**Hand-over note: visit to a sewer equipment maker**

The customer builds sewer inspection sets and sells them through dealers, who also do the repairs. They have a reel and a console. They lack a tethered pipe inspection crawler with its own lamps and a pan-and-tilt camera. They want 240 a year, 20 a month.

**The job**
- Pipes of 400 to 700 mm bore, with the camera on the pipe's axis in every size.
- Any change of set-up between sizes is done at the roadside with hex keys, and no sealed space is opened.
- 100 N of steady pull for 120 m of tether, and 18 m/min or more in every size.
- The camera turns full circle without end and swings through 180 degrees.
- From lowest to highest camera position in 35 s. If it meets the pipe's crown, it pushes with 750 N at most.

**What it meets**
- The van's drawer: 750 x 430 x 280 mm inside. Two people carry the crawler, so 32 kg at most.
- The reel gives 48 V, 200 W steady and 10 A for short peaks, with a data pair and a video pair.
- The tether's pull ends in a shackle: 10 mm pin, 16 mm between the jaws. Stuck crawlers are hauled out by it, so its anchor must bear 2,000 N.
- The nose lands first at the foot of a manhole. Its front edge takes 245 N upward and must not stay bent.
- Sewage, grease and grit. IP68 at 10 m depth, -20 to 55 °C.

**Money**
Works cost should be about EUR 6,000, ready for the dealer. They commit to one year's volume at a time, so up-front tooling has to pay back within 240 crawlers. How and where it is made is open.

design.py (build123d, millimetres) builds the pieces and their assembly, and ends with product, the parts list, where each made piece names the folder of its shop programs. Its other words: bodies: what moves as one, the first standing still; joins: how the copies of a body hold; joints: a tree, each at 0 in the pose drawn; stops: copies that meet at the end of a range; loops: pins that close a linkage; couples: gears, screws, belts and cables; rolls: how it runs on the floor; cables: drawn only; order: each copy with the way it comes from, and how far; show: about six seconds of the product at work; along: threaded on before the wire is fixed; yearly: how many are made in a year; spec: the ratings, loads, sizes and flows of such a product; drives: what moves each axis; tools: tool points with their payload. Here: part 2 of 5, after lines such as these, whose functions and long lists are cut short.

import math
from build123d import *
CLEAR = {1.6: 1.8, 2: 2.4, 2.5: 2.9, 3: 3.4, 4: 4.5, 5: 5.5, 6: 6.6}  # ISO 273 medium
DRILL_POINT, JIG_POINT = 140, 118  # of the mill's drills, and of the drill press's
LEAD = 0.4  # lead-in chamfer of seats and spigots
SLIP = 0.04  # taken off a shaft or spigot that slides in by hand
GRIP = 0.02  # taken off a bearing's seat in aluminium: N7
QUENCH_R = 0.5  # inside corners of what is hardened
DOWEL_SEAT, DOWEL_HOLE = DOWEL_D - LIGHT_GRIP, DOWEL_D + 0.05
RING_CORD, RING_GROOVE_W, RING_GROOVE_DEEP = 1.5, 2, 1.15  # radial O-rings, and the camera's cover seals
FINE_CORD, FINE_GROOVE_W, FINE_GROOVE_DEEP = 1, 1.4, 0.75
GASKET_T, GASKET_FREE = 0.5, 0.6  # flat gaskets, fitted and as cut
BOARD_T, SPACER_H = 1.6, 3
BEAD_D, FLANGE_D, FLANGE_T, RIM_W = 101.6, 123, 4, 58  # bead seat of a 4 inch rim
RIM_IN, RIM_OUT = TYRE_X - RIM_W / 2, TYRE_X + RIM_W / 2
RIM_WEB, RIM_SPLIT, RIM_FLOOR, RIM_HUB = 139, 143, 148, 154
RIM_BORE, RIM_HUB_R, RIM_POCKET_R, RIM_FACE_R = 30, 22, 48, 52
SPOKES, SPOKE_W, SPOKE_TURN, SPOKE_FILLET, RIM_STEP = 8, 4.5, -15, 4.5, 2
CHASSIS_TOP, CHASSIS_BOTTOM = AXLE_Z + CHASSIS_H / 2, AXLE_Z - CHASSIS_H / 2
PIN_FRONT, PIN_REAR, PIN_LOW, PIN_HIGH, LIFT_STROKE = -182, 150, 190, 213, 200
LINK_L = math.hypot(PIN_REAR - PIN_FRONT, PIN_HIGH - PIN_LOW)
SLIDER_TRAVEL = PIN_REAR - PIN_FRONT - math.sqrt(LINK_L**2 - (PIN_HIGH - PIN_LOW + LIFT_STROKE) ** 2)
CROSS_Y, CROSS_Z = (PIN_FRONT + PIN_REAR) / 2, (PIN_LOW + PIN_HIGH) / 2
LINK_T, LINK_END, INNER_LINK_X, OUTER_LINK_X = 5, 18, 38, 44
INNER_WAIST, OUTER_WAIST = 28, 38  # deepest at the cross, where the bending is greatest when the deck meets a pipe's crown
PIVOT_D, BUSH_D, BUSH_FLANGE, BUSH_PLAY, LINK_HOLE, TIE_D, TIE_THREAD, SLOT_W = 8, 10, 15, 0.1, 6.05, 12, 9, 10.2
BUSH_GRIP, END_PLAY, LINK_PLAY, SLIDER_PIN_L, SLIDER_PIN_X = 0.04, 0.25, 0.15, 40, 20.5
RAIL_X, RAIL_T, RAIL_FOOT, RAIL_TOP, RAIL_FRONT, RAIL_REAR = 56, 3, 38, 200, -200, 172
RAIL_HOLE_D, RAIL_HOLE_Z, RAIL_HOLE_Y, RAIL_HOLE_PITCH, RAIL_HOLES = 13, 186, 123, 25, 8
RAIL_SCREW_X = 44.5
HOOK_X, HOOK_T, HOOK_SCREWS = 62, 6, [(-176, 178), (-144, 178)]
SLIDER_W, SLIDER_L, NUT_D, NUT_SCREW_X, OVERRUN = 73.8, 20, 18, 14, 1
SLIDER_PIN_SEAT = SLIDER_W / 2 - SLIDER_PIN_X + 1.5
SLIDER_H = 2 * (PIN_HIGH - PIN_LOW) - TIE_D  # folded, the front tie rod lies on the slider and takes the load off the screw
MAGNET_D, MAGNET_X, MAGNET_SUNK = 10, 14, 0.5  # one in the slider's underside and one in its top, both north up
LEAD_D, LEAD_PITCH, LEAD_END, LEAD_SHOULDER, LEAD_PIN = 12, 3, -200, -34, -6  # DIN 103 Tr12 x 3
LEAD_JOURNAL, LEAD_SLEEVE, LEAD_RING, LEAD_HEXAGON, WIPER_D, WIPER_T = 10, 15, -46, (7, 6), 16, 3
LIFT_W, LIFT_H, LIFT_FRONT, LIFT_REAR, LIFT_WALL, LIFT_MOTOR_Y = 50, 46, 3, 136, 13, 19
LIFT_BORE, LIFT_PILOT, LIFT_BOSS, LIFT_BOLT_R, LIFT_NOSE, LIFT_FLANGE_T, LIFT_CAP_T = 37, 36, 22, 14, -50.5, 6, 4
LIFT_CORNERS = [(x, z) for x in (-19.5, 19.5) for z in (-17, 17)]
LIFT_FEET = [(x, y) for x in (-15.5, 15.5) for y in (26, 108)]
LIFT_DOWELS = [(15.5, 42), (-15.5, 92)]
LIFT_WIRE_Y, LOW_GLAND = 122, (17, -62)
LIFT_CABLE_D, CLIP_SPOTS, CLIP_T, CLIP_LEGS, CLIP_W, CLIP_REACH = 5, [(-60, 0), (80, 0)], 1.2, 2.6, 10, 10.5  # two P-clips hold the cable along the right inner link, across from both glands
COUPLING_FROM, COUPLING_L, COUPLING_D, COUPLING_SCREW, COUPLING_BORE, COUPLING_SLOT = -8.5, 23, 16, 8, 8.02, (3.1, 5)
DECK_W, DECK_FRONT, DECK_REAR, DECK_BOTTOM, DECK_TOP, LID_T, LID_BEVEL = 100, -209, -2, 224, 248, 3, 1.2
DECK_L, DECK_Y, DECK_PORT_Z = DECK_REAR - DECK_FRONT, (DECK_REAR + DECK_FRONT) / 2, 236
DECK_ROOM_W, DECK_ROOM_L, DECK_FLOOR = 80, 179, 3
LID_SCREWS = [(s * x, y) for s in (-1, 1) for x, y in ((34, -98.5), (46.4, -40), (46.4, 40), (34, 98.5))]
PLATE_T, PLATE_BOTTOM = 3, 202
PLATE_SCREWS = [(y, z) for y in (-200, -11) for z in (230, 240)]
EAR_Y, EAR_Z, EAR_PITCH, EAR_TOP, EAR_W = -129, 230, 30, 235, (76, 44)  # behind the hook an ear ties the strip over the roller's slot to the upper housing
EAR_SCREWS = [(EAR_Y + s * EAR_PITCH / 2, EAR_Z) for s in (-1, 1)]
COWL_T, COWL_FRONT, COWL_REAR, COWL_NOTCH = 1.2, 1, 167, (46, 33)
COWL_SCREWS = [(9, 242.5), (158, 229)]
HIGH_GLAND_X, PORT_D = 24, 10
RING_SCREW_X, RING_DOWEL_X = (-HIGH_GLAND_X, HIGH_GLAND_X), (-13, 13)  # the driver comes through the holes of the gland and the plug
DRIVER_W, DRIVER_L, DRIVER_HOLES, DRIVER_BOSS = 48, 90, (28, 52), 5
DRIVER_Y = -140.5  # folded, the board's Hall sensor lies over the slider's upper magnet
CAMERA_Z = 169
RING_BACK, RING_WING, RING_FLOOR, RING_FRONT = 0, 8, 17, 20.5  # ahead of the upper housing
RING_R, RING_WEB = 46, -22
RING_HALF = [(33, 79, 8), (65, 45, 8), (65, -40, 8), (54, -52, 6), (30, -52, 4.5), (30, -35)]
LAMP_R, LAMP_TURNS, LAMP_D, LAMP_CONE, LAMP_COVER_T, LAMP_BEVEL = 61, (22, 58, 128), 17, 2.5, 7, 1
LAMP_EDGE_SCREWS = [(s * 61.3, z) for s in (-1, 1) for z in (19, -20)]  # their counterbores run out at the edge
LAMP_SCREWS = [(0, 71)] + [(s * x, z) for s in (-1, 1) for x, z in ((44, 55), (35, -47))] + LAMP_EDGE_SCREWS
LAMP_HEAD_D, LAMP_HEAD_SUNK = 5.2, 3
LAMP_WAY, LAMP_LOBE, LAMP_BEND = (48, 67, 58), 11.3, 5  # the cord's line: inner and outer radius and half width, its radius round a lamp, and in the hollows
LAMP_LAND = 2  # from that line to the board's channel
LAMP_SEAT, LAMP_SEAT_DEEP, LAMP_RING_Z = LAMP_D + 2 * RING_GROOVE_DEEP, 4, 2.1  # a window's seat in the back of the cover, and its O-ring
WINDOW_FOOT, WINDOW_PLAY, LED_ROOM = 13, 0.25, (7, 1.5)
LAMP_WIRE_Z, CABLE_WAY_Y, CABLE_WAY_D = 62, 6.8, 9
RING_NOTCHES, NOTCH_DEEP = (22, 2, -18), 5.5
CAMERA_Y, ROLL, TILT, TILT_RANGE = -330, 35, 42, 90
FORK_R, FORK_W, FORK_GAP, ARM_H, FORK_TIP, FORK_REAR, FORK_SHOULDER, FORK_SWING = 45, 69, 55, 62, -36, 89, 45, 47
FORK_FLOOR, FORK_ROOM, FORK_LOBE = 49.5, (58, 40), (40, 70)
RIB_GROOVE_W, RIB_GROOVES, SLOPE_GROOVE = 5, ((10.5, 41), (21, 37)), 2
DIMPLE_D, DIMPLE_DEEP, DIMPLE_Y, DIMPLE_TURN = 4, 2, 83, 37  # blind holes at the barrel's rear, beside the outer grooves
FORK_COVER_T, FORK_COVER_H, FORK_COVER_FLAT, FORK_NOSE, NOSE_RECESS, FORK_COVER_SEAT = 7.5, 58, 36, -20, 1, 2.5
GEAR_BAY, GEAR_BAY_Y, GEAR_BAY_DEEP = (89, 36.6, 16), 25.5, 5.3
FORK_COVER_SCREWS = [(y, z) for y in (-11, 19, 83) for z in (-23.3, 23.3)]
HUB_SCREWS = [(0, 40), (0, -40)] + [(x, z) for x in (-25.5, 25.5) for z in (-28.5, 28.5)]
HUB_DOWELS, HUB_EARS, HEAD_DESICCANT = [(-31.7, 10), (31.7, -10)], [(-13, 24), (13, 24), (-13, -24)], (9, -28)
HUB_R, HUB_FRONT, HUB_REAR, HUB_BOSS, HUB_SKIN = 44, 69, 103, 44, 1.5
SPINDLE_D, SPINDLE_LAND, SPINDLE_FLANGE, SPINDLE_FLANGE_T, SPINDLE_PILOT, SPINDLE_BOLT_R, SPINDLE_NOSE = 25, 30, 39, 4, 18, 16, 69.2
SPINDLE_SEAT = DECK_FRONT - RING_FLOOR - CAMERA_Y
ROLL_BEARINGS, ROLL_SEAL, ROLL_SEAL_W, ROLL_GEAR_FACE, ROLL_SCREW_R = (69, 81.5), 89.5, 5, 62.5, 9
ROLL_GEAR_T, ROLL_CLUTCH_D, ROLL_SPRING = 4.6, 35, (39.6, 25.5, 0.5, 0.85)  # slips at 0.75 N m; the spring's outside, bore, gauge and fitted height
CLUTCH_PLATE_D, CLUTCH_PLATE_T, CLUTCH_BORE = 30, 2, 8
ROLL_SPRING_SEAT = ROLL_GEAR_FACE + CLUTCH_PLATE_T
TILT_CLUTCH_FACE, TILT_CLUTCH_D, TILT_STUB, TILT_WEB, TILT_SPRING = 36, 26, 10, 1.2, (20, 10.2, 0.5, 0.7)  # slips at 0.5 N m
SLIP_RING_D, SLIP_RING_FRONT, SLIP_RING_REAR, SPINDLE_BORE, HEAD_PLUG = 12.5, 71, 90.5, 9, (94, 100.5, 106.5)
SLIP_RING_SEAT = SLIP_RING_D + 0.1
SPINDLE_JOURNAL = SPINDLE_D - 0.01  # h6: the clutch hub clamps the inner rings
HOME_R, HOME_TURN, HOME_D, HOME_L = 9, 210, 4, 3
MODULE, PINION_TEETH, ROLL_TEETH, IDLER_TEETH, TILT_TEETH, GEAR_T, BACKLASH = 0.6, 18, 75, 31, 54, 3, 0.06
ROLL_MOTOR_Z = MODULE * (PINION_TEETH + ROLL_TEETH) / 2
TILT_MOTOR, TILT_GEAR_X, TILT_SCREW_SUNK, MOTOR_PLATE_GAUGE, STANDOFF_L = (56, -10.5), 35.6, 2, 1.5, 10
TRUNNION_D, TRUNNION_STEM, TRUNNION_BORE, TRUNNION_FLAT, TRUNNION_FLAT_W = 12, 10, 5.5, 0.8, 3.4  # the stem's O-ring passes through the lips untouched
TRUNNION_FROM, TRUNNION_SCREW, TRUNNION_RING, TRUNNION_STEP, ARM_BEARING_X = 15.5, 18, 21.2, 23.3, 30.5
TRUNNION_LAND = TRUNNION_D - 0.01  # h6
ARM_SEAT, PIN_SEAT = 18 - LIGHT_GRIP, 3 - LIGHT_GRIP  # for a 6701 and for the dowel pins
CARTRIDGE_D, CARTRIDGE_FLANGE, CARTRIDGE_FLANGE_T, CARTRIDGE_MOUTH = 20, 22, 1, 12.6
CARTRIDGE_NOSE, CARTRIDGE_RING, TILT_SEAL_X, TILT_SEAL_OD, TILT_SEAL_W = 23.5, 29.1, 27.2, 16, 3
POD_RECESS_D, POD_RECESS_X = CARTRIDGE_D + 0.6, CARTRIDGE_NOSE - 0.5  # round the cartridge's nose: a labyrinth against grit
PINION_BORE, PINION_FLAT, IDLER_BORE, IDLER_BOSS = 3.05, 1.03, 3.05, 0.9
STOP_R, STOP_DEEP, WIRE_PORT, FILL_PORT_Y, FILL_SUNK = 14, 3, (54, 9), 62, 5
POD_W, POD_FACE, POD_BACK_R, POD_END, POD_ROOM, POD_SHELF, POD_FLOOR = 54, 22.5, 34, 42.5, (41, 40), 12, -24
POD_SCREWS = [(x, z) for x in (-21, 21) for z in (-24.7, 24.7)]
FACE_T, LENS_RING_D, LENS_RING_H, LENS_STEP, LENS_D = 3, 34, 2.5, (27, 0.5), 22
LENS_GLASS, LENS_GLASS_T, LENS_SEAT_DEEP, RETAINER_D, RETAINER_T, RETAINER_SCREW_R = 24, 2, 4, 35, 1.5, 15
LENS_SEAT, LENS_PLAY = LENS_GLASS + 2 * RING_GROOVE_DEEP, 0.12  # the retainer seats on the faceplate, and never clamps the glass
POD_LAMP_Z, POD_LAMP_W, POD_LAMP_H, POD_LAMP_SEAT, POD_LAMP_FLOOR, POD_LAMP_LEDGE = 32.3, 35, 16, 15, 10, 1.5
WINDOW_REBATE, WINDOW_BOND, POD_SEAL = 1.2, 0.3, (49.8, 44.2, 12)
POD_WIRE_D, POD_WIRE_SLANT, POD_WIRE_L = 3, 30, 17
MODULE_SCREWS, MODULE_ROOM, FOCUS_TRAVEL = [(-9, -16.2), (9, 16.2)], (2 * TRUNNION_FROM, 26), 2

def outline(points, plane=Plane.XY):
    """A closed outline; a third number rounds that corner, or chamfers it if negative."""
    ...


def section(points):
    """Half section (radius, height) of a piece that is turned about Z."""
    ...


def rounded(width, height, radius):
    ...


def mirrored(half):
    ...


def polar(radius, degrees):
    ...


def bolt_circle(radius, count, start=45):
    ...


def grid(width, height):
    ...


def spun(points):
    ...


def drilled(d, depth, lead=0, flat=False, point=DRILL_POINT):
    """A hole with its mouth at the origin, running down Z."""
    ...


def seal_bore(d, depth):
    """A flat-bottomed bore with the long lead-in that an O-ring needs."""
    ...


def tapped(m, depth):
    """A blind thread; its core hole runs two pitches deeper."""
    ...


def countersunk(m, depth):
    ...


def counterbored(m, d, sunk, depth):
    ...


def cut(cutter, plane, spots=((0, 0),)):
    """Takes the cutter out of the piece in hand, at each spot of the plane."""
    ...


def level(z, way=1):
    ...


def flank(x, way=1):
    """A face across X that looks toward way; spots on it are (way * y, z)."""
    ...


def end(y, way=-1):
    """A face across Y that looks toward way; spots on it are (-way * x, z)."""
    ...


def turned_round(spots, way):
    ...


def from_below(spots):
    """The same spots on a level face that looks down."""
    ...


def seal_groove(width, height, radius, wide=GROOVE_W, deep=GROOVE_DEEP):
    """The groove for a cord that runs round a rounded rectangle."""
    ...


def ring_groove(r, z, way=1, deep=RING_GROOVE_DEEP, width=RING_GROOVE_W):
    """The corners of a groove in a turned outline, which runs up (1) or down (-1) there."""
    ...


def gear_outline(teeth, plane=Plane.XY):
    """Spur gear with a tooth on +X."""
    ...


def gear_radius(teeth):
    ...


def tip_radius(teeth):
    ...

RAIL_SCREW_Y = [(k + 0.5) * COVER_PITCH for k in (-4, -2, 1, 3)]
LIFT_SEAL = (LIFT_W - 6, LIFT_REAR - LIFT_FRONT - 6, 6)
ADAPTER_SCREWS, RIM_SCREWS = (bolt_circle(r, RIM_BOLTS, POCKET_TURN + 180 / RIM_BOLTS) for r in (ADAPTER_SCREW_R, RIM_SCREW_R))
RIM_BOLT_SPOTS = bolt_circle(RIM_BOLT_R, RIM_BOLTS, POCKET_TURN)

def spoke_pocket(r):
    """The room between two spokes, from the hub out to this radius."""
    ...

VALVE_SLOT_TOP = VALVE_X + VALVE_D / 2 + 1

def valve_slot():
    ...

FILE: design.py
def make_outer_rim(milled=True):
    with BuildPart() as rim:
        revolve(section([(RIM_BORE / 2, RIM_SPLIT, -LEAD), (BEAD_D / 2, RIM_SPLIT, -0.5), (BEAD_D / 2, RIM_OUT - FLANGE_T), (FLANGE_D / 2, RIM_OUT - FLANGE_T, 1.5), (FLANGE_D / 2, RIM_OUT, 1.5),
                         (RIM_FACE_R, RIM_OUT), (31, RIM_OUT - 6, 26), (RIM_HUB_R - 1.5, RIM_HUB), (RIM_BORE / 2, RIM_HUB)]), Axis.Z)
        if milled:
            for r, floor in ((RIM_POCKET_R, RIM_FLOOR), (RIM_FACE_R, RIM_OUT - RIM_STEP)):
                pocket = Solid.extrude(spoke_pocket(r).moved(Pos(0, 0, floor)), (0, 0, RIM_W))
                add([pocket.rotate(Axis.Z, k * 360 / SPOKES) for k in range(SPOKES)], mode=Mode.SUBTRACT)
            cut(drilled(CLEAR[6], RIM_FLOOR - RIM_SPLIT, flat=True), level(RIM_FLOOR), RIM_BOLT_SPOTS)
            cut(drilled(5, RIM_FLOOR - RIM_SPLIT, flat=True), level(RIM_FLOOR), RIM_SCREWS)  # M5
            extrude(valve_slot(), VALVE_SLOT_TOP - RIM_SPLIT, dir=(0, 0, 1), mode=Mode.SUBTRACT)
    return rim.part


# ================================================================ lift
def rail(way):
    """An angle: slot for the slider's roller at the front, pivot at the rear, and a row of holes that let mud out."""
    outer, foot = RAIL_X + RAIL_T, CHASSIS_TOP + RAIL_T
    with BuildPart() as angle:
        shape = [(RAIL_FOOT, CHASSIS_TOP), (outer, CHASSIS_TOP, 2 * RAIL_T), (outer, RAIL_TOP), (RAIL_X, RAIL_TOP), (RAIL_X, foot, RAIL_T), (RAIL_FOOT, foot)]
        extrude(outline(shape, end(RAIL_FRONT)), RAIL_REAR - RAIL_FRONT, dir=(0, 1, 0))
        extrude(outline([(RAIL_FRONT, CHASSIS_TOP), (RAIL_REAR, CHASSIS_TOP), (RAIL_REAR, RAIL_TOP, 10), (RAIL_FRONT, RAIL_TOP, 3)], flank(0)), outer, dir=(1, 0, 0), mode=Mode.INTERSECT)
        with BuildSketch(flank(RAIL_X)):
            with Locations((PIN_FRONT + (SLIDER_TRAVEL - OVERRUN) / 2, PIN_LOW)):
                SlotCenterToCenter(SLIDER_TRAVEL + OVERRUN, SLOT_W)
            with Locations(*[(RAIL_HOLE_Y - k * RAIL_HOLE_PITCH, RAIL_HOLE_Z) for k in range(RAIL_HOLES)]):
                Circle(RAIL_HOLE_D / 2)
            with Locations((PIN_REAR, PIN_LOW)):
                Circle(BUSH_D / 2)
            with Locations(*HOOK_SCREWS):
                Circle(CLEAR[4] / 2)
        extrude(amount=RAIL_T, mode=Mode.SUBTRACT)
        cut(drilled(CLEAR[4], RAIL_T, flat=True), level(foot), [(RAIL_SCREW_X, y) for y in RAIL_SCREW_Y])
        if way < 0:
            mirror(about=Plane.YZ, mode=Mode.REPLACE)
    return angle.part


def make_left_rail():
    return rail(1)


def make_right_rail():
    return rail(-1)


def make_hook():
    """The lowering yoke catches under its nose."""
    with BuildPart() as hook:
        with BuildSketch():
            add(outline([(-187, 169, 4), (-135, 169, 4), (-135, 196, 5), (-146.5, 203, 5), (-146.5, 224, 2), (-132, 219, 15), (-108, 218, 7), (-108, 235, 12), (-136, 246, 35), (-172, 239, 28), (-187, 210, 40)]))
            add(outline([(-180, 203, 2), (-160, 203, 3), (-160, 236, 2), (-172, 226, 25)]), mode=Mode.SUBTRACT)
            with Locations((-138, 230)):
                Circle(4, mode=Mode.SUBTRACT)
            with Locations(*HOOK_SCREWS):
                Circle(CLEAR[4] / 2, mode=Mode.SUBTRACT)
        extrude(amount=HOOK_T)
    return hook.part


def link(waist, holes, clips=()):
    """Holes at the front end, in the middle and at the rear end."""
    with BuildPart() as bar:
        tip = (LINK_L + LINK_END) / 2
        half = [(0, -waist / 2, 100), (tip, -LINK_END / 2, LINK_END / 2 - 0.1), (tip, LINK_END / 2, LINK_END / 2 - 0.1)]
        extrude(outline(half + [(-x, -y, r) for x, y, r in half]), LINK_T, dir=(0, 0, 1))
        for x, d in zip((-LINK_L / 2, 0, LINK_L / 2), holes):
            cut(drilled(d, LINK_T, flat=True), level(LINK_T), [(x, 0)])
        for spot in clips:
            cut(drilled(4, LINK_T, flat=True), level(LINK_T), [spot])  # M4
    return bar.part


def make_outer_link():
    return link(OUTER_WAIST, (LINK_HOLE, BUSH_D, LINK_HOLE))


def make_inner_link():
    return link(INNER_WAIST, (BUSH_D, LINK_HOLE, LINK_HOLE), CLIP_SPOTS)


def tie_rod(half):
    with BuildPart() as rod:
        revolve(section([(0, -half), (TIE_D / 2, -half, -0.3), (TIE_D / 2, half, -0.3), (0, half)]), Axis.Z)
        for way in (1, -1):
            cut(tapped(6, TIE_THREAD), level(way * half, way))
    return rod.part


def make_long_tie_rod():
    return tie_rod(OUTER_LINK_X)


def make_short_tie_rod():
    return tie_rod(INNER_LINK_X)


def bush(flange, sleeve, outside=BUSH_D):
    """The flange lies below z = 0, the sleeve above."""
    with BuildPart() as ring:
        revolve(section([((PIVOT_D + BUSH_PLAY) / 2, -flange, -0.3), (BUSH_FLANGE / 2, -flange), (BUSH_FLANGE / 2, 0), (outside / 2, 0), (outside / 2, sleeve, -0.3), ((PIVOT_D + BUSH_PLAY) / 2, sleeve)]), Axis.Z)
    return ring.part


def make_pivot_bush():
    return bush(RAIL_X - OUTER_LINK_X - LINK_T - END_PLAY, 5, BUSH_D + BUSH_GRIP)


def make_link_bush():
    """Pressed into the links; two more are the rollers in the side plates' slots."""
    return bush(OUTER_LINK_X - INNER_LINK_X - LINK_T - LINK_PLAY, LINK_T, BUSH_D + BUSH_GRIP)


def make_roller():
    return bush(RAIL_X - INNER_LINK_X - LINK_T - 2 * END_PLAY, RAIL_T + END_PLAY)


def make_slider():
    with BuildPart() as slider:
        extrude(outline(mirrored([(22, -SLIDER_H / 2), (SLIDER_W / 2, -8), (SLIDER_W / 2, 8), (22, SLIDER_H / 2)]), end(-SLIDER_L / 2)), SLIDER_L, dir=(0, 1, 0))
        cut(drilled(NUT_D + 0.05, SLIDER_L, LEAD, flat=True), end(-SLIDER_L / 2))
        cut(tapped(4, 9), end(-SLIDER_L / 2), [(s * NUT_SCREW_X, 0) for s in (-1, 1)])
        for way in (1, -1):
            cut(drilled(PIVOT_D - GRIP, SLIDER_PIN_SEAT, LEAD, point=JIG_POINT), flank(way * SLIDER_W / 2, way))
            cut(drilled(MAGNET_D + 0.1, MAGNET_D + MAGNET_SUNK, flat=True), level(way * SLIDER_H / 2, way), [(MAGNET_X, 0)])
    return slider.part


def make_lift_housing():
    with BuildPart() as housing:
        extrude(outline(rounded(LIFT_W, LIFT_H, 0), end(LIFT_FRONT)), LIFT_REAR - LIFT_FRONT, dir=(0, 1, 0))
        front, rear, under = end(LIFT_FRONT), end(LIFT_REAR, 1), level(-LIFT_H / 2, -1)
        cut(drilled(LIFT_BORE, LIFT_REAR - LIFT_MOTOR_Y, LEAD, flat=True), rear)
        cut(drilled(LIFT_PILOT, LIFT_WALL - LIFT_FRONT, LEAD, flat=True), front)
        cut(drilled(LIFT_BOSS + 0.05, LIFT_MOTOR_Y - LIFT_WALL, flat=True), end(LIFT_WALL))
        cut(drilled(CLEAR[3], LIFT_MOTOR_Y - LIFT_WALL, flat=True), end(LIFT_WALL), bolt_circle(LIFT_BOLT_R, 4))
        for face in (front, rear):
            cut(tapped(3, 7.5), face, LIFT_CORNERS)
        cut(seal_groove(*LIFT_SEAL), under, [(0, -(LIFT_FRONT + LIFT_REAR) / 2)])
        cut(tapped(4, 7.1), under, from_below(LIFT_FEET))
        cut(drilled(PIN_SEAT, 7.5, LEAD), under, from_below(LIFT_DOWELS))
        cut(drilled(8, 7, flat=True), under, [(0, -LIFT_WIRE_Y)])
    return housing.part


def lift_flange(z0, z1):
    """Cuts a turned flange to the housing's outline, and drills its corners."""
    extrude(outline(rounded(LIFT_W, LIFT_H, -2), level(-LIFT_REAR)), 2 * LIFT_REAR, dir=(0, 0, 1), mode=Mode.INTERSECT)
    cut(drilled(CLEAR[3], z1 - z0, flat=True), level(z1), LIFT_CORNERS)


LIFT_BLANK_R = 33.5


def make_screw_carrier(milled=True):
    """Two 7000 bearings and the two lip seals of the lead screw; z runs forward from the housing's face."""
    pilot, shoulder, nose = (LIFT_PILOT - SLIP) / 2, LIFT_FRONT - LEAD_SHOULDER, LIFT_FRONT - LIFT_NOSE
    clip = shoulder - 16
    with BuildPart() as carrier:
        revolve(section([(13.2, -6, -LEAD), (pilot, -6, -LEAD), *ring_groove(pilot, -3), (pilot, 0), (LIFT_BLANK_R, 0), (LIFT_BLANK_R, LIFT_FLANGE_T), (17, LIFT_FLANGE_T), (17, nose, -2), (13, nose, -LEAD),
                         (13, shoulder + 2), (11, shoulder + 2), (11, shoulder), (13, shoulder), (13, clip), (13.6, clip), (13.6, clip - 1.3), (13, clip - 1.3), (13, clip - 4), (13.2, clip - 5)]), Axis.Z)  # DIN 472 groove
        if milled:
            lift_flange(0, LIFT_FLANGE_T)
    return carrier.part


def make_screw_sleeve(stock=0):
    """Larger than the thread, so that the lips pass over the thread untouched; the bearing nut clamps it."""
    land, bore = LEAD_SLEEVE / 2 + stock, LEAD_JOURNAL / 2 + 0.01 - stock
    with BuildPart() as sleeve:
        revolve(section([(bore, LIFT_NOSE, -0.2 - stock), (LEAD_SLEEVE / 2 - 0.6, LIFT_NOSE), (land, LIFT_NOSE + 1.5 + 2.5 * stock), (land, LEAD_SHOULDER), (bore, LEAD_SHOULDER)]), Axis.Z)
    return sleeve.part


def make_lift_cap(milled=True):
    pilot = (LIFT_BORE - SLIP) / 2
    with BuildPart() as cap:
        revolve(section([(0, -5), (pilot, -5, -LEAD), *ring_groove(pilot, -2.5), (pilot, 0), (LIFT_BLANK_R, 0), (LIFT_BLANK_R, LIFT_CAP_T), (0, LIFT_CAP_T)]), Axis.Z)
        if milled:
            lift_flange(0, LIFT_CAP_T)
    return cap.part


def make_coupling():
    """Set on the motor shaft's flat; its slot drives the cross pin of the lead screw."""
    with BuildPart() as coupling:
        revolve(section([(COUPLING_BORE / 2, 0, -0.3), (COUPLING_D / 2, 0, -0.5), (COUPLING_D / 2, COUPLING_L, -0.5), (COUPLING_BORE / 2, COUPLING_L, -0.3)]), Axis.Z)
        Box(2 * COUPLING_D, COUPLING_SLOT[0], 2 * COUPLING_SLOT[1], mode=Mode.SUBTRACT)
        cut(drilled(4, COUPLING_D / 2, flat=True), end(COUPLING_D / 2, 1), [(0, COUPLING_SCREW - COUPLING_FROM)])
    return coupling.part


def make_side_plate():
    """Carries the upper housing: a slot for the front roller, the rear pivot, and two windows."""
    ear = [(EAR_Y + x, *rest) for x, *rest in mirrored([(EAR_W[0] / 2, DECK_BOTTOM, 6), (EAR_W[1] / 2, EAR_TOP, 10)])]
    with BuildPart() as plate:
        with BuildSketch():
            add(outline([(DECK_FRONT + 1, PLATE_BOTTOM, 2), (CROSS_Y - 11, PLATE_BOTTOM, 1), (CROSS_Y - 6, PLATE_BOTTOM + 9, 6), (CROSS_Y + 6, PLATE_BOTTOM + 9, 6), (CROSS_Y + 11, PLATE_BOTTOM, 1),
                         (COWL_REAR - 2, PLATE_BOTTOM, 11), (COWL_REAR - 2, 236, 4), (100, 236, 20), (16, 247, 6), (-14, 246, 4), (-40, DECK_BOTTOM, 6), *ear, (-196, 246, 4), (DECK_FRONT + 1, 246, 2)]))
            add(outline([(0, 208, 3), (42, 208, 3), (42, 229, 3), (0, 232, 3)]), mode=Mode.SUBTRACT)
            add(outline([(46, 208, 3), (85, 208, 3), (85, 220, 3), (46, 228, 3)]), mode=Mode.SUBTRACT)
            with Locations((PIN_FRONT + SLIDER_TRAVEL / 2, PIN_HIGH)):
                SlotCenterToCenter(SLIDER_TRAVEL + 2 * OVERRUN, SLOT_W, mode=Mode.SUBTRACT)
            for spots, d in (([(PIN_REAR, PIN_HIGH)], BUSH_D), (PLATE_SCREWS + EAR_SCREWS, CLEAR[4]), ([(EAR_Y, EAR_Z)], DOWEL_HOLE), (COWL_SCREWS, 3)):
                with Locations(*spots):
                    Circle(d / 2, mode=Mode.SUBTRACT)
        extrude(amount=PLATE_T)
    return plate.part


COWL_X, COWL_TOP = DECK_W / 2 + PLATE_T + COWL_T, DECK_TOP + LID_T
COWL_EDGE = [(COWL_FRONT, COWL_TOP), (COWL_FRONT, 237.5, 2), (42, 238, 30), (108, 222, 30), (COWL_REAR, 222, 4), (COWL_REAR, COWL_TOP)]


def make_cowl():
    inner = COWL_X - COWL_T
    with BuildPart() as cowl:
        half = [(COWL_X, COWL_TOP, 2 * COWL_T), (COWL_X, PLATE_BOTTOM), (inner, PLATE_BOTTOM), (inner, COWL_TOP - COWL_T, COWL_T)]
        extrude(outline(mirrored(half), end(COWL_FRONT)), COWL_REAR - COWL_FRONT, dir=(0, 1, 0))
        extrude(outline(COWL_EDGE, flank(-COWL_X)), 2 * COWL_X, dir=(1, 0, 0), mode=Mode.INTERSECT)
        extrude(outline(mirrored([(COWL_NOTCH[0] / 2, 0), (COWL_NOTCH[0] / 2, COWL_NOTCH[1], 3)]), level(COWL_TOP)), COWL_T, dir=(0, 0, -1), mode=Mode.SUBTRACT)
        cut(drilled(CLEAR[3], 2 * COWL_X), flank(COWL_X), COWL_SCREWS)
    return cowl.part


# ================================================================ upper housing and lamp ring
DECK_H = DECK_TOP - DECK_BOTTOM
DECK_SEAL = (DECK_ROOM_W + 5, DECK_ROOM_L + 5, 9)
RING_SEAL = (72, 16, 8)
DRIVER_POSTS = [(x, y + DRIVER_Y - DECK_Y) for x, y in grid(*DRIVER_HOLES)]


def make_upper_housing():
    port, wall = DECK_PORT_Z - DECK_BOTTOM, (DECK_L - DECK_ROOM_L) / 2
    with BuildPart() as housing:
        extrude(outline(rounded(DECK_W, DECK_L, 0)), DECK_H, dir=(0, 0, 1))
        extrude(outline(rounded(DECK_ROOM_W, DECK_ROOM_L, 6.5), level(DECK_FLOOR)), DECK_H, dir=(0, 0, 1), mode=Mode.SUBTRACT)
        with BuildSketch(level(DECK_FLOOR)), Locations(*DRIVER_POSTS):
            Circle(3.7)  # posts for the board
        extrude(amount=DRIVER_BOSS)
        cut(tapped(2.5, 5.2), level(DECK_FLOOR + DRIVER_BOSS), DRIVER_POSTS)
        cut(seal_groove(*DECK_SEAL), level(DECK_H))
        cut(tapped(3, 6), level(DECK_H), LID_SCREWS)
        cut(drilled(PORT_D, wall, LEAD, flat=True), end(-DECK_L / 2), [(0, port)])
        cut(drilled(CLEAR[6], wall, flat=True), end(-DECK_L / 2), [(x, port) for x in RING_SCREW_X])
        cut(drilled(DOWEL_HOLE, 7.5, LEAD), end(-DECK_L / 2), [(x, port) for x in RING_DOWEL_X])
        cut(drilled(12, wall, flat=True), end(DECK_L / 2, 1), [(x, port) for x in RING_SCREW_X])  # M12 x 1.5
        for way in (1, -1):
            for cutter, spots in ((tapped(4, 8.2), PLATE_SCREWS), (tapped(4, 6.2), EAR_SCREWS), (drilled(DOWEL_SEAT, 7.5, LEAD), [(EAR_Y, EAR_Z)])):
                cut(cutter, flank(way * DECK_W / 2, way), [(way * (y - DECK_Y), z - DECK_BOTTOM) for y, z in spots])
    return housing.part


def make_lid():
    with BuildPart() as lid:
        extrude(outline(rounded(DECK_W, DECK_L, 3)), LID_T, dir=(0, 0, 1))
        chamfer(lid.edges().group_by(Axis.Z)[-1], LID_BEVEL)
        cut(countersunk(3, LID_T), level(LID_T), LID_SCREWS)
    return lid.part


LAMP_SPOTS = [polar(LAMP_R, 90 + s * a) for s in (-1, 1) for a in LAMP_TURNS]
LAMP_BOARD_SCREWS = [polar(r, 90 + s * a) for s in (-1, 1) for r, a in ((58, 40), (56.5, 115))]
SPINDLE_SCREWS = bolt_circle(SPINDLE_BOLT_R, 4)
RING_FACET = [(0, 79), (-1.5, 79), (-16, 61), (0, 61)]


def horseshoe():
    with BuildSketch() as shape:
        add(outline(mirrored(RING_HALF[::-1])))
        Circle(RING_R, mode=Mode.SUBTRACT)
        with Locations((0, -RING_R)):
            Rectangle(2 * RING_HALF[-1][0], RING_R, mode=Mode.SUBTRACT)
    return shape.sketch.face()


def lamp_outline(inset=0):
    """The line of the cord that runs round the board and the windows, or a line so far inside it."""
    inner, outer, half = LAMP_WAY
    with BuildSketch() as shape:
        SlotArc(Edge.make_three_point_arc(*(polar((inner + outer) / 2, 90 + s * LAMP_TURNS[-1]) for s in (-1, 0, 1))), outer - inner)
        Rectangle(2 * half, 4 * outer, mode=Mode.INTERSECT)
        with Locations(*LAMP_SPOTS):
            Circle(LAMP_LOBE)
        offset(amount=LAMP_BEND)
        offset(amount=-LAMP_BEND - inset)
    return shape.sketch.face()


def under_web(corner=0):
    with BuildSketch() as opening:
        Circle(RING_R)
        with Locations((0, RING_WEB - RING_R)):
            Rectangle(2 * RING_R, 2 * RING_R, mode=Mode.INTERSECT)
        if corner:
            fillet(opening.vertices().group_by(Axis.Y)[-1], corner)
    return opening.sketch.face()


def make_lamp_ring():
    """Hangs from the front of the upper housing, and carries the camera's spindle; the origin is on the camera's axis."""
    port, back, floor = DECK_PORT_Z - CAMERA_Z, end(RING_BACK, 1), end(-RING_FLOOR)
    with BuildPart() as ring:
        extrude(end(-RING_WING) * horseshoe(), RING_FRONT - RING_WING, dir=(0, -1, 0))
        extrude(outline(mirrored([(DECK_W / 2, RING_WEB), (DECK_W / 2, RING_FACET[-1][1])]), end(0)), RING_FLOOR, dir=(0, -1, 0))  # the web behind the camera
        with BuildSketch(end(-RING_WING)):  # fillets between the web and the legs
            add(under_web())
            add(under_web(4.2), mode=Mode.SUBTRACT)
        extrude(amount=RING_FLOOR - RING_WING)
        extrude(outline(RING_FACET, flank(-DECK_W / 2)), DECK_W, dir=(1, 0, 0))
        extrude(outline(mirrored([RING_HALF[1][:2], RING_HALF[0]]), end(0)) & outline(rounded(DECK_W, 200, 0), end(0)), RING_WING, dir=(0, -1, 0))
        for x in (-RING_HALF[1][0], RING_HALF[1][0]):  # cooling notches
            with BuildSketch(end(-RING_WING)), Locations(*[(x, z) for z in RING_NOTCHES]):
                RectangleRounded(10, 9, 3.2)
            extrude(amount=NOTCH_DEEP, mode=Mode.SUBTRACT)
        extrude(floor * lamp_outline(LAMP_LAND), RING_FRONT, dir=(0, -1, 0), mode=Mode.SUBTRACT)
        extrude(end(-RING_FRONT) * (lamp_outline(-RING_GROOVE_W / 2) - lamp_outline(RING_GROOVE_W / 2)), RING_GROOVE_DEEP, dir=(0, 1, 0), mode=Mode.SUBTRACT)
        cut(tapped(2.5, 5.2), floor, LAMP_BOARD_SCREWS)
        cut(tapped(2.5, 4.8), end(-RING_FRONT), LAMP_SCREWS)
        cut(spun([(0, 0), (SPINDLE_PILOT / 2, 0), (SPINDLE_PILOT / 2, -5), (5, -5), (5, -14), (0, -14)]), floor)
        cut(drilled(SPINDLE_PILOT, 1, LEAD, flat=True), floor)
        cut(drilled(5, 7), floor, [(0, LAMP_WIRE_Z)])
        cut(counterbored(3, 6.2, 4.5, RING_FLOOR), back, SPINDLE_SCREWS)
        cut(seal_groove(*RING_SEAL), back, [(0, port)])
        cut(tapped(6, 12.5), back, [(x, port) for x in RING_SCREW_X])
        cut(drilled(DOWEL_SEAT, 7.5, LEAD), back, [(x, port) for x in RING_DOWEL_X])
        cut(drilled(PORT_D, 12, LEAD, flat=True), back, [(0, port)])
        cut(drilled(CABLE_WAY_D, port - RING_WEB), level(RING_WEB, -1), [(0, CABLE_WAY_Y)])  # the cable's way down to the spindle
        cut(drilled(10, 9, flat=True), level(RING_WEB, -1), [(0, CABLE_WAY_Y)])  # M10 x 1 for the fill valve
    return ring.part

def make_lamp_cover():
    """Seats on the ring's metal, and is thick enough to hold the cord down where no screw stands."""
    front = level(LAMP_COVER_T)
    with BuildPart() as cover:
        extrude(horseshoe(), LAMP_COVER_T, dir=(0, 0, 1))
        chamfer(cover.edges().group_by(Axis.Z)[-1], LAMP_BEVEL)
        cut(drilled(LAMP_D, LAMP_COVER_T, LAMP_CONE, flat=True), front, LAMP_SPOTS)
        cut(seal_bore(LAMP_SEAT, LAMP_SEAT_DEEP), level(0, -1), from_below(LAMP_SPOTS))
        cut(counterbored(2.5, LAMP_HEAD_D, LAMP_HEAD_SUNK, LAMP_COVER_T), front, LAMP_SCREWS)
        with BuildSketch(front), Locations(*[(x + math.copysign(LAMP_HEAD_D / 2, x), z) for x, z in LAMP_EDGE_SCREWS]):
            Rectangle(LAMP_HEAD_D, LAMP_HEAD_D)
        extrude(amount=-LAMP_HEAD_SUNK, mode=Mode.SUBTRACT)
    return cover.part


def make_lamp_window():
    """A lens with an O-ring round its rim: the gas presses it on the cover's lip."""
    rim, foot, (room, high) = (LAMP_SEAT - 0.1) / 2, RING_FLOOR + BOARD_T + WINDOW_PLAY - RING_FRONT, LED_ROOM
    with BuildPart() as window:
        revolve(section([(0, foot + high), (room / 2, foot + high), (room / 2, foot), (WINDOW_FOOT / 2, foot), (rim, LEAD), *ring_groove(rim, LAMP_RING_Z, deep=rim - LAMP_D / 2),
                         (rim, LAMP_SEAT_DEEP), (0, LAMP_SEAT_DEEP)]), Axis.Z)
    return window.part


# ================================================================ camera: X is the tilt axis, Y the roll axis
def between(a, b, ra, rb):
    """The point that lies ra from a and rb from b, on the left of the line."""
    d = math.dist(a, b)
    turn = math.atan2(b[1] - a[1], b[0] - a[0]) + math.acos((ra * ra + d * d - rb * rb) / (2 * ra * d))
    return a[0] + ra * math.cos(turn), a[1] + ra * math.sin(turn)


FRONT_IDLER = polar(gear_radius(TILT_TEETH + IDLER_TEETH), -8)
REAR_IDLER = between(FRONT_IDLER, TILT_MOTOR, gear_radius(2 * IDLER_TEETH), gear_radius(IDLER_TEETH + PINION_TEETH))
TILT_MOTOR_SCREWS = [(TILT_MOTOR[0] + s * 4.5, TILT_MOTOR[1]) for s in (-1, 1)]
FORK_SLOPE_FOOT = FORK_SHOULDER - (FORK_R - ARM_H / 2)  # the ribs run down to the arms at 45 degrees
SWING_FILLET = 8
FORK_SEAL = (GEAR_BAY[0] + 3.4, GEAR_BAY[1] + 3.4, GEAR_BAY[2] + 1.7)


def fork_room():
    with BuildSketch() as room:
        RectangleRounded(*FORK_ROOM, 4.5)
        RectangleRounded(*FORK_LOBE, 8)
    return room.sketch.face()


def barrel_outline(r):
    with BuildSketch() as shape:
        Circle(r)
        Rectangle(FORK_W, 2 * FORK_R, mode=Mode.INTERSECT)
    return shape.sketch.face()


def fork_slope(way):
    """The slope in front of the ribs, above (1) or below (-1); its Y runs up the slope."""
    return Plane((0, FORK_SLOPE_FOOT, way * ARM_H / 2), x_dir=(way, 0, 0), z_dir=(0, -1, way))


def dimples():
    return [Plane((x, DIMPLE_Y, z), x_dir=(0, 1, 0), z_dir=(x, 0, z)) for x, z in (polar(FORK_R, up + s * DIMPLE_TURN) for up in (90, 270) for s in (-1, 1))]


def make_fork():
    upper = [(FORK_TIP, ARM_H / 2, -5), (FORK_SLOPE_FOOT, ARM_H / 2, 6.5), (FORK_SHOULDER + 1, FORK_R + 1), (FORK_REAR, FORK_R + 1)]
    with BuildPart() as fork:
        extrude(end(FORK_TIP) * barrel_outline(FORK_R), FORK_REAR - FORK_TIP, dir=(0, 1, 0))
        extrude(outline(upper + [(y, -z, *r) for y, z, *r in upper[::-1]], flank(-FORK_R)), 2 * FORK_R, dir=(1, 0, 0), mode=Mode.INTERSECT)
        revolve(outline(mirrored([(FORK_GAP / 2, 0), (FORK_GAP / 2, FORK_SWING, SWING_FILLET)])), Axis.X, mode=Mode.SUBTRACT)  # room for the pod to swing
        extrude(outline(rounded(FORK_GAP, 2 * FORK_R, 0), end(0)), FORK_R, dir=(0, -1, 0), mode=Mode.SUBTRACT)
        for way in (1, -1):
            for x, floor in RIB_GROOVES:
                with BuildSketch(level(way * floor, way)), GridLocations(2 * x, 0, 2, 1):
                    Rectangle(RIB_GROOVE_W, 2 * FORK_REAR)
                extrude(amount=FORK_R, mode=Mode.SUBTRACT)
            with BuildSketch(fork_slope(way)), Locations((0, 10)), GridLocations(2 * RIB_GROOVES[0][0], 0, 2, 1):
                Rectangle(RIB_GROOVE_W, 24)
            extrude(amount=-SLOPE_GROOVE, mode=Mode.SUBTRACT)
            side = flank(way * FORK_W / 2, way)
            arm = (FORK_W - FORK_GAP) / 2
            cut(drilled(CARTRIDGE_FLANGE + 0.2, CARTRIDGE_FLANGE_T, flat=True), side)
            cut(seal_bore(CARTRIDGE_D, arm - CARTRIDGE_FLANGE_T), side.offset(-CARTRIDGE_FLANGE_T))
            cut(drilled(2.5, arm, flat=True), side, turned_round(FORK_COVER_SCREWS[:4], way))
            cut(tapped(2.5, 6.3), side, turned_round(FORK_COVER_SCREWS[4:], way))
            cut(seal_groove(*FORK_SEAL, RING_GROOVE_W, RING_GROOVE_DEEP), side, [(way * GEAR_BAY_Y, 0)])
        extrude(end(FORK_FLOOR) * fork_room(), FORK_REAR, dir=(0, 1, 0), mode=Mode.SUBTRACT)
        gear_side, wire_side, wall = flank(FORK_W / 2), flank(-FORK_W / 2, -1), (FORK_W - FORK_ROOM[0]) / 2
        cut(drilled(PIN_SEAT, 4.8), gear_side, [FRONT_IDLER, REAR_IDLER])
        cut(drilled(4.2, wall, flat=True), gear_side, [TILT_MOTOR])
        cut(counterbored(1.6, 3.4, TILT_SCREW_SUNK, wall), gear_side, TILT_MOTOR_SCREWS)
        cut(drilled(7, wall, 1, flat=True), wire_side, turned_round([WIRE_PORT], -1))
        cut(drilled(PIN_SEAT, arm, flat=True), wire_side, [(-STOP_R, 0)])  # the stop pin is pressed in with sealant
        rear = end(FORK_REAR, 1)
        cut(tapped(2.5, 7), rear, HUB_SCREWS)
        cut(drilled(2, 5), rear, turned_round(HUB_DOWELS, -1))
        cut(drilled(6, FORK_R - FORK_LOBE[1] / 2, flat=True), level(-FORK_R, -1), [(0, -FILL_PORT_Y)])  # M6 fill port
        cut(drilled(13, FILL_SUNK, flat=True), level(-FORK_R, -1), [(0, -FILL_PORT_Y)])
        for mouth in dimples():
            cut(drilled(DIMPLE_D, DIMPLE_DEEP, point=JIG_POINT), mouth)
    return fork.part


FORK_COVER_LIP = 1.5  # height of the cover's edge under its bevels


def fork_nose():
    """The bevel at the cover's tip; its X runs up the bevel."""
    rise = Vector(FORK_NOSE - FORK_TIP, 0, FORK_COVER_T - FORK_COVER_LIP)
    return Plane(Vector(FORK_TIP, 0, FORK_COVER_LIP) + rise / 2, x_dir=rise, z_dir=(-rise.Z, 0, rise.X))


def fork_cover_outline():
    return outline([(FORK_TIP, -FORK_COVER_H / 2, -3), (FORK_REAR, -FORK_COVER_H / 2), (FORK_REAR, FORK_COVER_H / 2), (FORK_TIP, FORK_COVER_H / 2, -3)])


def make_fork_cover():
    with BuildPart() as cover:
        extrude(fork_cover_outline(), FORK_COVER_T, dir=(0, 0, 1))
        extrude(outline(mirrored([(FORK_COVER_H / 2, 0), (FORK_COVER_H / 2, FORK_COVER_LIP), (FORK_COVER_FLAT / 2, FORK_COVER_T)]), flank(FORK_TIP)), FORK_REAR - FORK_TIP, dir=(1, 0, 0), mode=Mode.INTERSECT)
        split(bisect_by=fork_nose(), keep=Keep.BOTTOM)
        extrude(outline(rounded(9, 38, 3.5), fork_nose()), NOSE_RECESS, dir=-fork_nose().z_dir, mode=Mode.SUBTRACT)
        extrude(Pos(GEAR_BAY_Y, 0) * outline(rounded(*GEAR_BAY)), GEAR_BAY_DEEP, dir=(0, 0, 1), mode=Mode.SUBTRACT)
        cut(counterbored(2.5, 5.2, FORK_COVER_T - FORK_COVER_SEAT, FORK_COVER_T), level(FORK_COVER_T), FORK_COVER_SCREWS)
    return cover.part


HUB_FACE = FORK_REAR + GASKET_T


def make_camera_hub(milled=True):
    """Closes the barrel, and turns on the spindle in two 6805 bearings behind two lip seals."""
    (front, rear), seat = ROLL_BEARINGS, (37 - GRIP) / 2
    with BuildPart() as hub:
        bore = [(20, HUB_REAR, -LEAD), (20, ROLL_SEAL), (seat, ROLL_SEAL, -0.3), (seat, rear), (16.5, rear), (16.5, front + 7), (seat, front + 7), (seat, HUB_FRONT, -0.3)]
        revolve(outline([*bore, (HUB_R, HUB_FRONT), (HUB_R, HUB_REAR, -0.5)]), Axis.Y)
        if milled:
            extrude(outline(rounded(FORK_W, 2 * FORK_R, 0), end(HUB_FRONT)), HUB_REAR, dir=(0, 1, 0), mode=Mode.INTERSECT)
            with BuildSketch(end(HUB_FACE), mode=Mode.PRIVATE) as waste:
                with BuildSketch(mode=Mode.PRIVATE) as boss:
                    Circle(HUB_BOSS / 2)
                    with Locations(*HUB_EARS):
                        Circle(4)
                    with Locations(*[(x * 0.9, z * 0.9) for x, z in HUB_EARS]):
                        Circle(3.8)
                    offset(amount=3.2)
                    offset(amount=-3.2)
                Circle(FORK_R)
                add(boss.sketch, mode=Mode.SUBTRACT)
            extrude(waste.sketch, HUB_FACE - HUB_FRONT, dir=(0, -1, 0), mode=Mode.SUBTRACT)
            with BuildSketch(end(HUB_FACE)), Locations((0, ROLL_MOTOR_Z + 0.6)):
                RectangleRounded(16.5, 12.4, 3.1)  # for the roll motor's encoder
            extrude(amount=HUB_FACE - HUB_REAR + HUB_SKIN, mode=Mode.SUBTRACT)
            cut(tapped(2, 5), end(HUB_FRONT), HUB_EARS)
            cut(counterbored(2.5, 5.2, 3, HUB_REAR - HUB_FACE), end(HUB_REAR, 1), HUB_SCREWS)
            cut(drilled(2.05, 4), end(HUB_FACE), HUB_DOWELS)  # blind: the dowels are shut in
    return hub.part


def make_hub_gasket():
    with BuildPart() as gasket:
        extrude(barrel_outline(HUB_R), GASKET_FREE, dir=(0, 0, 1))
        extrude(fork_room(), 1, dir=(0, 0, 1), mode=Mode.SUBTRACT)
        cut(drilled(CLEAR[2.5], 1), level(GASKET_FREE), HUB_SCREWS)
        cut(drilled(2.2, 1), level(GASKET_FREE), HUB_DOWELS)
    return gasket.part


ROLL_GEAR_SCREWS = bolt_circle(ROLL_SCREW_R, 3, 90)


def make_spindle(stock=0):
    pilot, shoulder, flange = (SPINDLE_PILOT - SLIP) / 2, ROLL_BEARINGS[1] + 7, SPINDLE_SEAT - SPINDLE_FLANGE_T
    journal, land = SPINDLE_JOURNAL / 2 + stock, SPINDLE_LAND / 2 + stock
    with BuildPart() as spindle:
        revolve(section([(SLIP_RING_SEAT / 2, SPINDLE_NOSE, -0.3), (journal, SPINDLE_NOSE, -LEAD - stock), (journal, shoulder), (SPINDLE_LAND / 2 - 0.8, shoulder), (land, shoulder + 2 + 2.5 * stock), (land, flange, QUENCH_R - stock),
                         (SPINDLE_FLANGE / 2, flange), (SPINDLE_FLANGE / 2, SPINDLE_SEAT), (pilot, SPINDLE_SEAT), *ring_groove(pilot, SPINDLE_SEAT + 2.3), (pilot, SPINDLE_SEAT + 4.7, -LEAD),
                         (SPINDLE_BORE / 2, SPINDLE_SEAT + 4.7), (SPINDLE_BORE / 2, SLIP_RING_REAR), (SLIP_RING_SEAT / 2, SLIP_RING_REAR)]), Axis.Z)
        cut(drilled(3, SPINDLE_FLANGE_T, flat=True), level(SPINDLE_SEAT), SPINDLE_SCREWS)
        cut(tapped(2.5, 8), level(SPINDLE_NOSE, -1), from_below(ROLL_GEAR_SCREWS))
    return spindle.part


def make_bearing_spacer():
    """As wide as the hub's rib, so that the clutch hub's screws clamp the inner rings and not the balls."""
    width = ROLL_BEARINGS[1] - ROLL_BEARINGS[0] - 7
    with BuildPart() as spacer:
        revolve(section([(SPINDLE_D / 2 + 0.05, 0), (SPINDLE_D / 2 + 1.5, 0), (SPINDLE_D / 2 + 1.5, width), (SPINDLE_D / 2 + 0.05, width)]), Axis.Z)
    return spacer.part


def teeth_or_blank(count, z, teeth, width=GEAR_T):
    face = gear_outline(count, level(z)) if teeth else level(z) * Face(Wire.make_circle(tip_radius(count)))
    extrude(face, width, dir=(0, 0, 1))


def make_clutch_hub():
    """Stands still on the spindle's nose, and clamps the front bearing; springs press the roll gear onto its flange."""
    barrel, flange, face = SPINDLE_JOURNAL / 2, ROLL_GEAR_FACE + ROLL_GEAR_T, level(ROLL_SPRING_SEAT, -1)
    pilot, tip = (SLIP_RING_SEAT - SLIP) / 2, SLIP_RING_FRONT - 0.2
    with BuildPart() as hub:
        revolve(section([(CLUTCH_BORE / 2, ROLL_SPRING_SEAT), (barrel, ROLL_SPRING_SEAT, -0.2), (barrel, flange), (ROLL_CLUTCH_D / 2, flange), (ROLL_CLUTCH_D / 2, HUB_FRONT - 0.4),
                         (14.3, HUB_FRONT - 0.4), (14.3, HUB_FRONT), (pilot, HUB_FRONT), (pilot, tip, -0.3), (CLUTCH_BORE / 2, tip)]), Axis.Z)
        cut(drilled(CLEAR[2.5], HUB_FRONT - ROLL_SPRING_SEAT, flat=True), face, from_below(ROLL_GEAR_SCREWS))
        cut(drilled(HOME_D + 0.1, HOME_L - CLUTCH_PLATE_T), face, [polar(HOME_R, HOME_TURN)])
    return hub.part


def make_clutch_plate():
    """Screwed down on the clutch hub, it loads the springs by a fixed travel."""
    face = level(ROLL_GEAR_FACE, -1)
    with BuildPart() as plate:
        with BuildSketch(level(ROLL_GEAR_FACE)):
            Circle(CLUTCH_PLATE_D / 2)
            Circle(CLUTCH_BORE / 2, mode=Mode.SUBTRACT)
        extrude(amount=CLUTCH_PLATE_T)
        cut(countersunk(2.5, CLUTCH_PLATE_T), face, from_below(ROLL_GEAR_SCREWS))
        cut(drilled(HOME_D + 0.1, CLUTCH_PLATE_T, flat=True), face, [polar(HOME_R, HOME_TURN)])
    return plate.part


def make_roll_gear(teeth=True):
    """Turns on the clutch hub when the camera is forced round; two nested springs lie in its recess."""
    web = ROLL_SPRING_SEAT + sum(ROLL_SPRING[2:])
    with BuildPart() as gear:
        teeth_or_blank(ROLL_TEETH, ROLL_GEAR_FACE, teeth, ROLL_GEAR_T)
        cut(drilled(ROLL_SPRING[0] + 0.8, web - ROLL_GEAR_FACE, flat=True), level(ROLL_GEAR_FACE, -1))
        cut(drilled(SPINDLE_D + SLIP, ROLL_GEAR_T, 0.3, flat=True), level(ROLL_GEAR_FACE + ROLL_GEAR_T))
    return gear.part


def make_tilt_gear(teeth=True):
    """Turns on its trunnion when the pod is forced round; the trunnion's flange and the spring lie in its recesses."""
    with BuildPart() as gear:
        teeth_or_blank(TILT_TEETH, TILT_GEAR_X, teeth)
        cut(drilled(TILT_CLUTCH_D + 1, TILT_CLUTCH_FACE - TILT_GEAR_X, flat=True), level(TILT_GEAR_X, -1))
        cut(drilled(TILT_SPRING[0] + 1, TILT_GEAR_X + GEAR_T - TILT_CLUTCH_FACE - TILT_WEB, flat=True), level(TILT_GEAR_X + GEAR_T))
        cut(drilled(TILT_STUB + SLIP, GEAR_T), level(TILT_GEAR_X + GEAR_T))
    return gear.part


def make_pinion(teeth=True):
    """Its bore has the flat of the motor's shaft."""
    with BuildPart() as gear:
        teeth_or_blank(PINION_TEETH, 0, teeth)
        with BuildSketch():
            Circle(PINION_BORE / 2 if teeth else 1)
            with Locations((PINION_FLAT + 1, 0)):
                Rectangle(2, PINION_BORE, mode=Mode.SUBTRACT)
        extrude(amount=GEAR_T, mode=Mode.SUBTRACT)
    return gear.part


def make_idler(teeth=True):
    """Its bosses run between the fork and the cover."""
    with BuildPart() as gear:
        teeth_or_blank(IDLER_TEETH, 0, teeth)
        with BuildSketch(level(-IDLER_BOSS)):
            Circle(3)
        extrude(amount=GEAR_T + 2 * IDLER_BOSS)
        cut(drilled(IDLER_BORE, GEAR_T + 2 * IDLER_BOSS, 0.3), level(GEAR_T + IDLER_BOSS))
    return gear.part


def make_tilt_cartridge():
    """Holds a trunnion's bearing and two lip seals, fitted on the bench; it goes through the arm into the pod's recess."""
    body, face, rib = (CARTRIDGE_D - SLIP) / 2, FORK_W / 2, TILT_SEAL_X - TILT_SEAL_W
    with BuildPart() as cartridge:
        revolve(section([(CARTRIDGE_MOUTH / 2, CARTRIDGE_NOSE), (body, CARTRIDGE_NOSE, -LEAD), *ring_groove(body, CARTRIDGE_RING, deep=FINE_GROOVE_DEEP - SLIP / 2, width=FINE_GROOVE_W),
                         (body, face - CARTRIDGE_FLANGE_T), (CARTRIDGE_FLANGE / 2, face - CARTRIDGE_FLANGE_T), (CARTRIDGE_FLANGE / 2, face), (ARM_SEAT / 2, face, -0.3), (ARM_SEAT / 2, ARM_BEARING_X),
                         (TILT_SEAL_OD / 2 + 0.2, ARM_BEARING_X), (TILT_SEAL_OD / 2, ARM_BEARING_X - 0.5), (TILT_SEAL_OD / 2, rib), (CARTRIDGE_MOUTH / 2, rib)]), Axis.Z)
    return cartridge.part


TRUNNION_HEAD = FORK_W / 2 + 0.05


def trunnion_outline(stock):
    """The stem with its O-ring's groove, a 20 degree lead-in for the lips, the land, and the shoulder at the bearing."""
    stem, land = TRUNNION_STEM / 2 - 0.01, TRUNNION_LAND / 2 + stock
    return [(stem, TRUNNION_FROM, -LEAD), *ring_groove(stem, TRUNNION_RING, deep=FINE_GROOVE_DEEP, width=FINE_GROOVE_W), (stem, TRUNNION_STEP), (TRUNNION_D / 2 - 0.45, TRUNNION_STEP),
            (land, TRUNNION_STEP + 1.2 + 2.7 * stock), (land, TRUNNION_HEAD), (6.9, TRUNNION_HEAD)]


def trunnion_flat(turn):
    corner = (TRUNNION_STEM / 2 - TRUNNION_FLAT, -TRUNNION_STEM / 2, TRUNNION_SCREW - TRUNNION_FLAT_W / 2)
    add(Solid.make_box(2, TRUNNION_STEM, TRUNNION_FLAT_W, Plane(corner)).rotate(Axis.Z, turn), mode=Mode.SUBTRACT)


TILT_CLUTCH_CLIP = TILT_CLUTCH_FACE + TILT_WEB + TILT_SPRING[3]


def make_gear_trunnion(stock=0):
    stub, back, tip = TILT_STUB / 2 - 0.01, FORK_W / 2 + 0.3, TILT_CLUTCH_CLIP + 1.7
    with BuildPart() as trunnion:
        revolve(section([(0, TRUNNION_FROM), *trunnion_outline(stock), (6.9, back), (TILT_CLUTCH_D / 2, back), (TILT_CLUTCH_D / 2, TILT_CLUTCH_FACE), (stub, TILT_CLUTCH_FACE),
                         *ring_groove(stub, TILT_CLUTCH_CLIP + 0.45, deep=stub - 4.8, width=1.1), (stub, tip, -0.2), (0, tip)]), Axis.Z)  # DIN 471 groove
        trunnion_flat(180)
    return trunnion.part


def make_wire_trunnion(stock=0):
    with BuildPart() as trunnion:
        revolve(section([(TRUNNION_BORE / 2, TRUNNION_FROM, -0.7), *trunnion_outline(stock), (6.9, TILT_GEAR_X), (TRUNNION_BORE / 2, TILT_GEAR_X, -2)]), Axis.Z)
        trunnion_flat(0)
    return trunnion.part


def make_roll_motor_plate():
    with BuildPart() as plate:
        with BuildSketch():
            add(outline(mirrored([(17, 10), (17, 28, 3), (8, 33.5, 3)])))
            Circle(HUB_BOSS / 2 + 2)
            with Locations(HUB_EARS[-1]):
                Circle(4.5)
            Circle(HUB_BOSS / 2 - 2, mode=Mode.SUBTRACT)
            for spots, d in ((HUB_EARS, 2.1), ([(0, ROLL_MOTOR_Z)], 4.1), ([(s * 4.5, ROLL_MOTOR_Z) for s in (-1, 1)], CLEAR[1.6])):
                with Locations(*spots):
                    Circle(d / 2, mode=Mode.SUBTRACT)
        extrude(amount=MOTOR_PLATE_GAUGE)
    return plate.part


POD_PLAN = [(POD_W / 2, 29), (17.5, POD_END, 7)]  # a quarter of the pod, seen from the front
POD_BEVEL = ((POD_FACE, 34), (17, POD_END))  # ahead of the tilt axis, and height
STOP_SWING = TILT_RANGE + 4


def pod_plan():
    return outline(mirrored([(x, -z, *r) for x, z, *r in POD_PLAN[::-1]] + POD_PLAN))


def pod_wire_way(way):
    """The mouth of the hole that leads a lamp's wires in to the module, below the faceplate's seal."""
    out, ahead = polar(1, POD_WIRE_SLANT)
    return Plane((0, -(POD_LAMP_SEAT + POD_LAMP_FLOOR) / 2, way * (POD_LAMP_Z - POD_LAMP_H / 2 + POD_LAMP_LEDGE)), x_dir=(1, 0, 0), z_dir=(0, -ahead, way * out))


def make_pod():
    """Looks along -Y."""
    face = end(-POD_FACE)
    (n0, v0), (n1, v1) = POD_BEVEL
    upper = [(-n0, v0), (-n1, v1), (-6, v1, 12), (POD_BACK_R, 25, 22)]
    with BuildPart() as pod:
        extrude(outline(upper + [(y, -z, *r) for y, z, *r in upper[::-1]], flank(-POD_W / 2)), POD_W, dir=(1, 0, 0))
        extrude(face * pod_plan(), 2 * POD_END, dir=(0, 1, 0), mode=Mode.INTERSECT)
        extrude(outline(rounded(*POD_ROOM, 8), face), POD_FACE - POD_SHELF, dir=(0, 1, 0), mode=Mode.SUBTRACT)
        extrude(outline(rounded(*MODULE_ROOM, 5.5), face), POD_FACE - POD_FLOOR, dir=(0, 1, 0), mode=Mode.SUBTRACT)
        for way in (1, -1):
            spot = [(0, way * POD_LAMP_Z)]
            cut(Solid.extrude(outline(rounded(POD_LAMP_W + 2 * WINDOW_BOND, POD_LAMP_H + 2 * WINDOW_BOND, 6 + WINDOW_BOND)), (0, 0, POD_LAMP_SEAT - POD_FACE)), face, spot)
            cut(Solid.extrude(outline(rounded(POD_LAMP_W - 2 * POD_LAMP_LEDGE, POD_LAMP_H - 2 * POD_LAMP_LEDGE, 4.5)), (0, 0, POD_LAMP_FLOOR - POD_FACE)), face, spot)
            cut(drilled(POD_WIRE_D, POD_WIRE_L + 2), pod_wire_way(way).offset(2))
            side = flank(way * POD_W / 2, way)
            cut(drilled(POD_RECESS_D, POD_W / 2 - POD_RECESS_X, LEAD, flat=True), side)
            cut(seal_bore(TRUNNION_STEM, POD_RECESS_X - TRUNNION_FROM), flank(way * POD_RECESS_X, way))
            cut(drilled(3, POD_SHELF, flat=True), end(-POD_SHELF), [(way * TRUNNION_SCREW, 0)])  # M3
        cut(seal_groove(*POD_SEAL, RING_GROOVE_W, RING_GROOVE_DEEP), face)
        cut(tapped(2.5, 6.3), face, POD_SCREWS)
        cut(tapped(2.5, 5), end(-POD_SHELF), MODULE_SCREWS)
        with BuildSketch(flank(-POD_W / 2, -1)):
            SlotArc(Edge.make_three_point_arc(*(polar(STOP_R, 180 + s * STOP_SWING) for s in (-1, 0, 1))), 3.4)  # for the stop pin
        extrude(amount=-STOP_DEEP, mode=Mode.SUBTRACT)
    return pod.part


RETAINER_SCREWS = bolt_circle(RETAINER_SCREW_R, 4)


def faceplate_outline():
    """Its notches lie over the rebates of the lamps' windows."""
    x, z = POD_LAMP_W / 2 - WINDOW_REBATE + 0.2, POD_LAMP_Z - POD_LAMP_H / 2 + WINDOW_REBATE - 0.2
    quarter = [(POD_W / 2 - 1, 25.5, 3), (18.5, 33.5, 0.6), (x, 33.5, 0.6), (x, z, 5)]
    return outline(mirrored([(x, -z, r) for x, z, r in quarter[::-1]] + quarter))


def make_faceplate():
    """The lens's window goes in from behind, against a lip."""
    top = FACE_T + LENS_RING_H
    with BuildPart() as plate:
        extrude(faceplate_outline(), FACE_T, dir=(0, 0, 1))
        revolve(section([(0, FACE_T), (LENS_RING_D / 2, FACE_T), (LENS_RING_D / 2, top, -0.8), (0, top)]), Axis.Z)
        cut(drilled(*LENS_STEP, flat=True), level(top))
        cut(drilled(LENS_D, top, flat=True), level(top))
        cut(drilled(LENS_SEAT, LENS_SEAT_DEEP, LEAD, flat=True), level(0, -1))
        cut(tapped(2, 3.2), level(0, -1), RETAINER_SCREWS)
        cut(drilled(CLEAR[2.5], FACE_T), level(FACE_T), POD_SCREWS)
    return plate.part
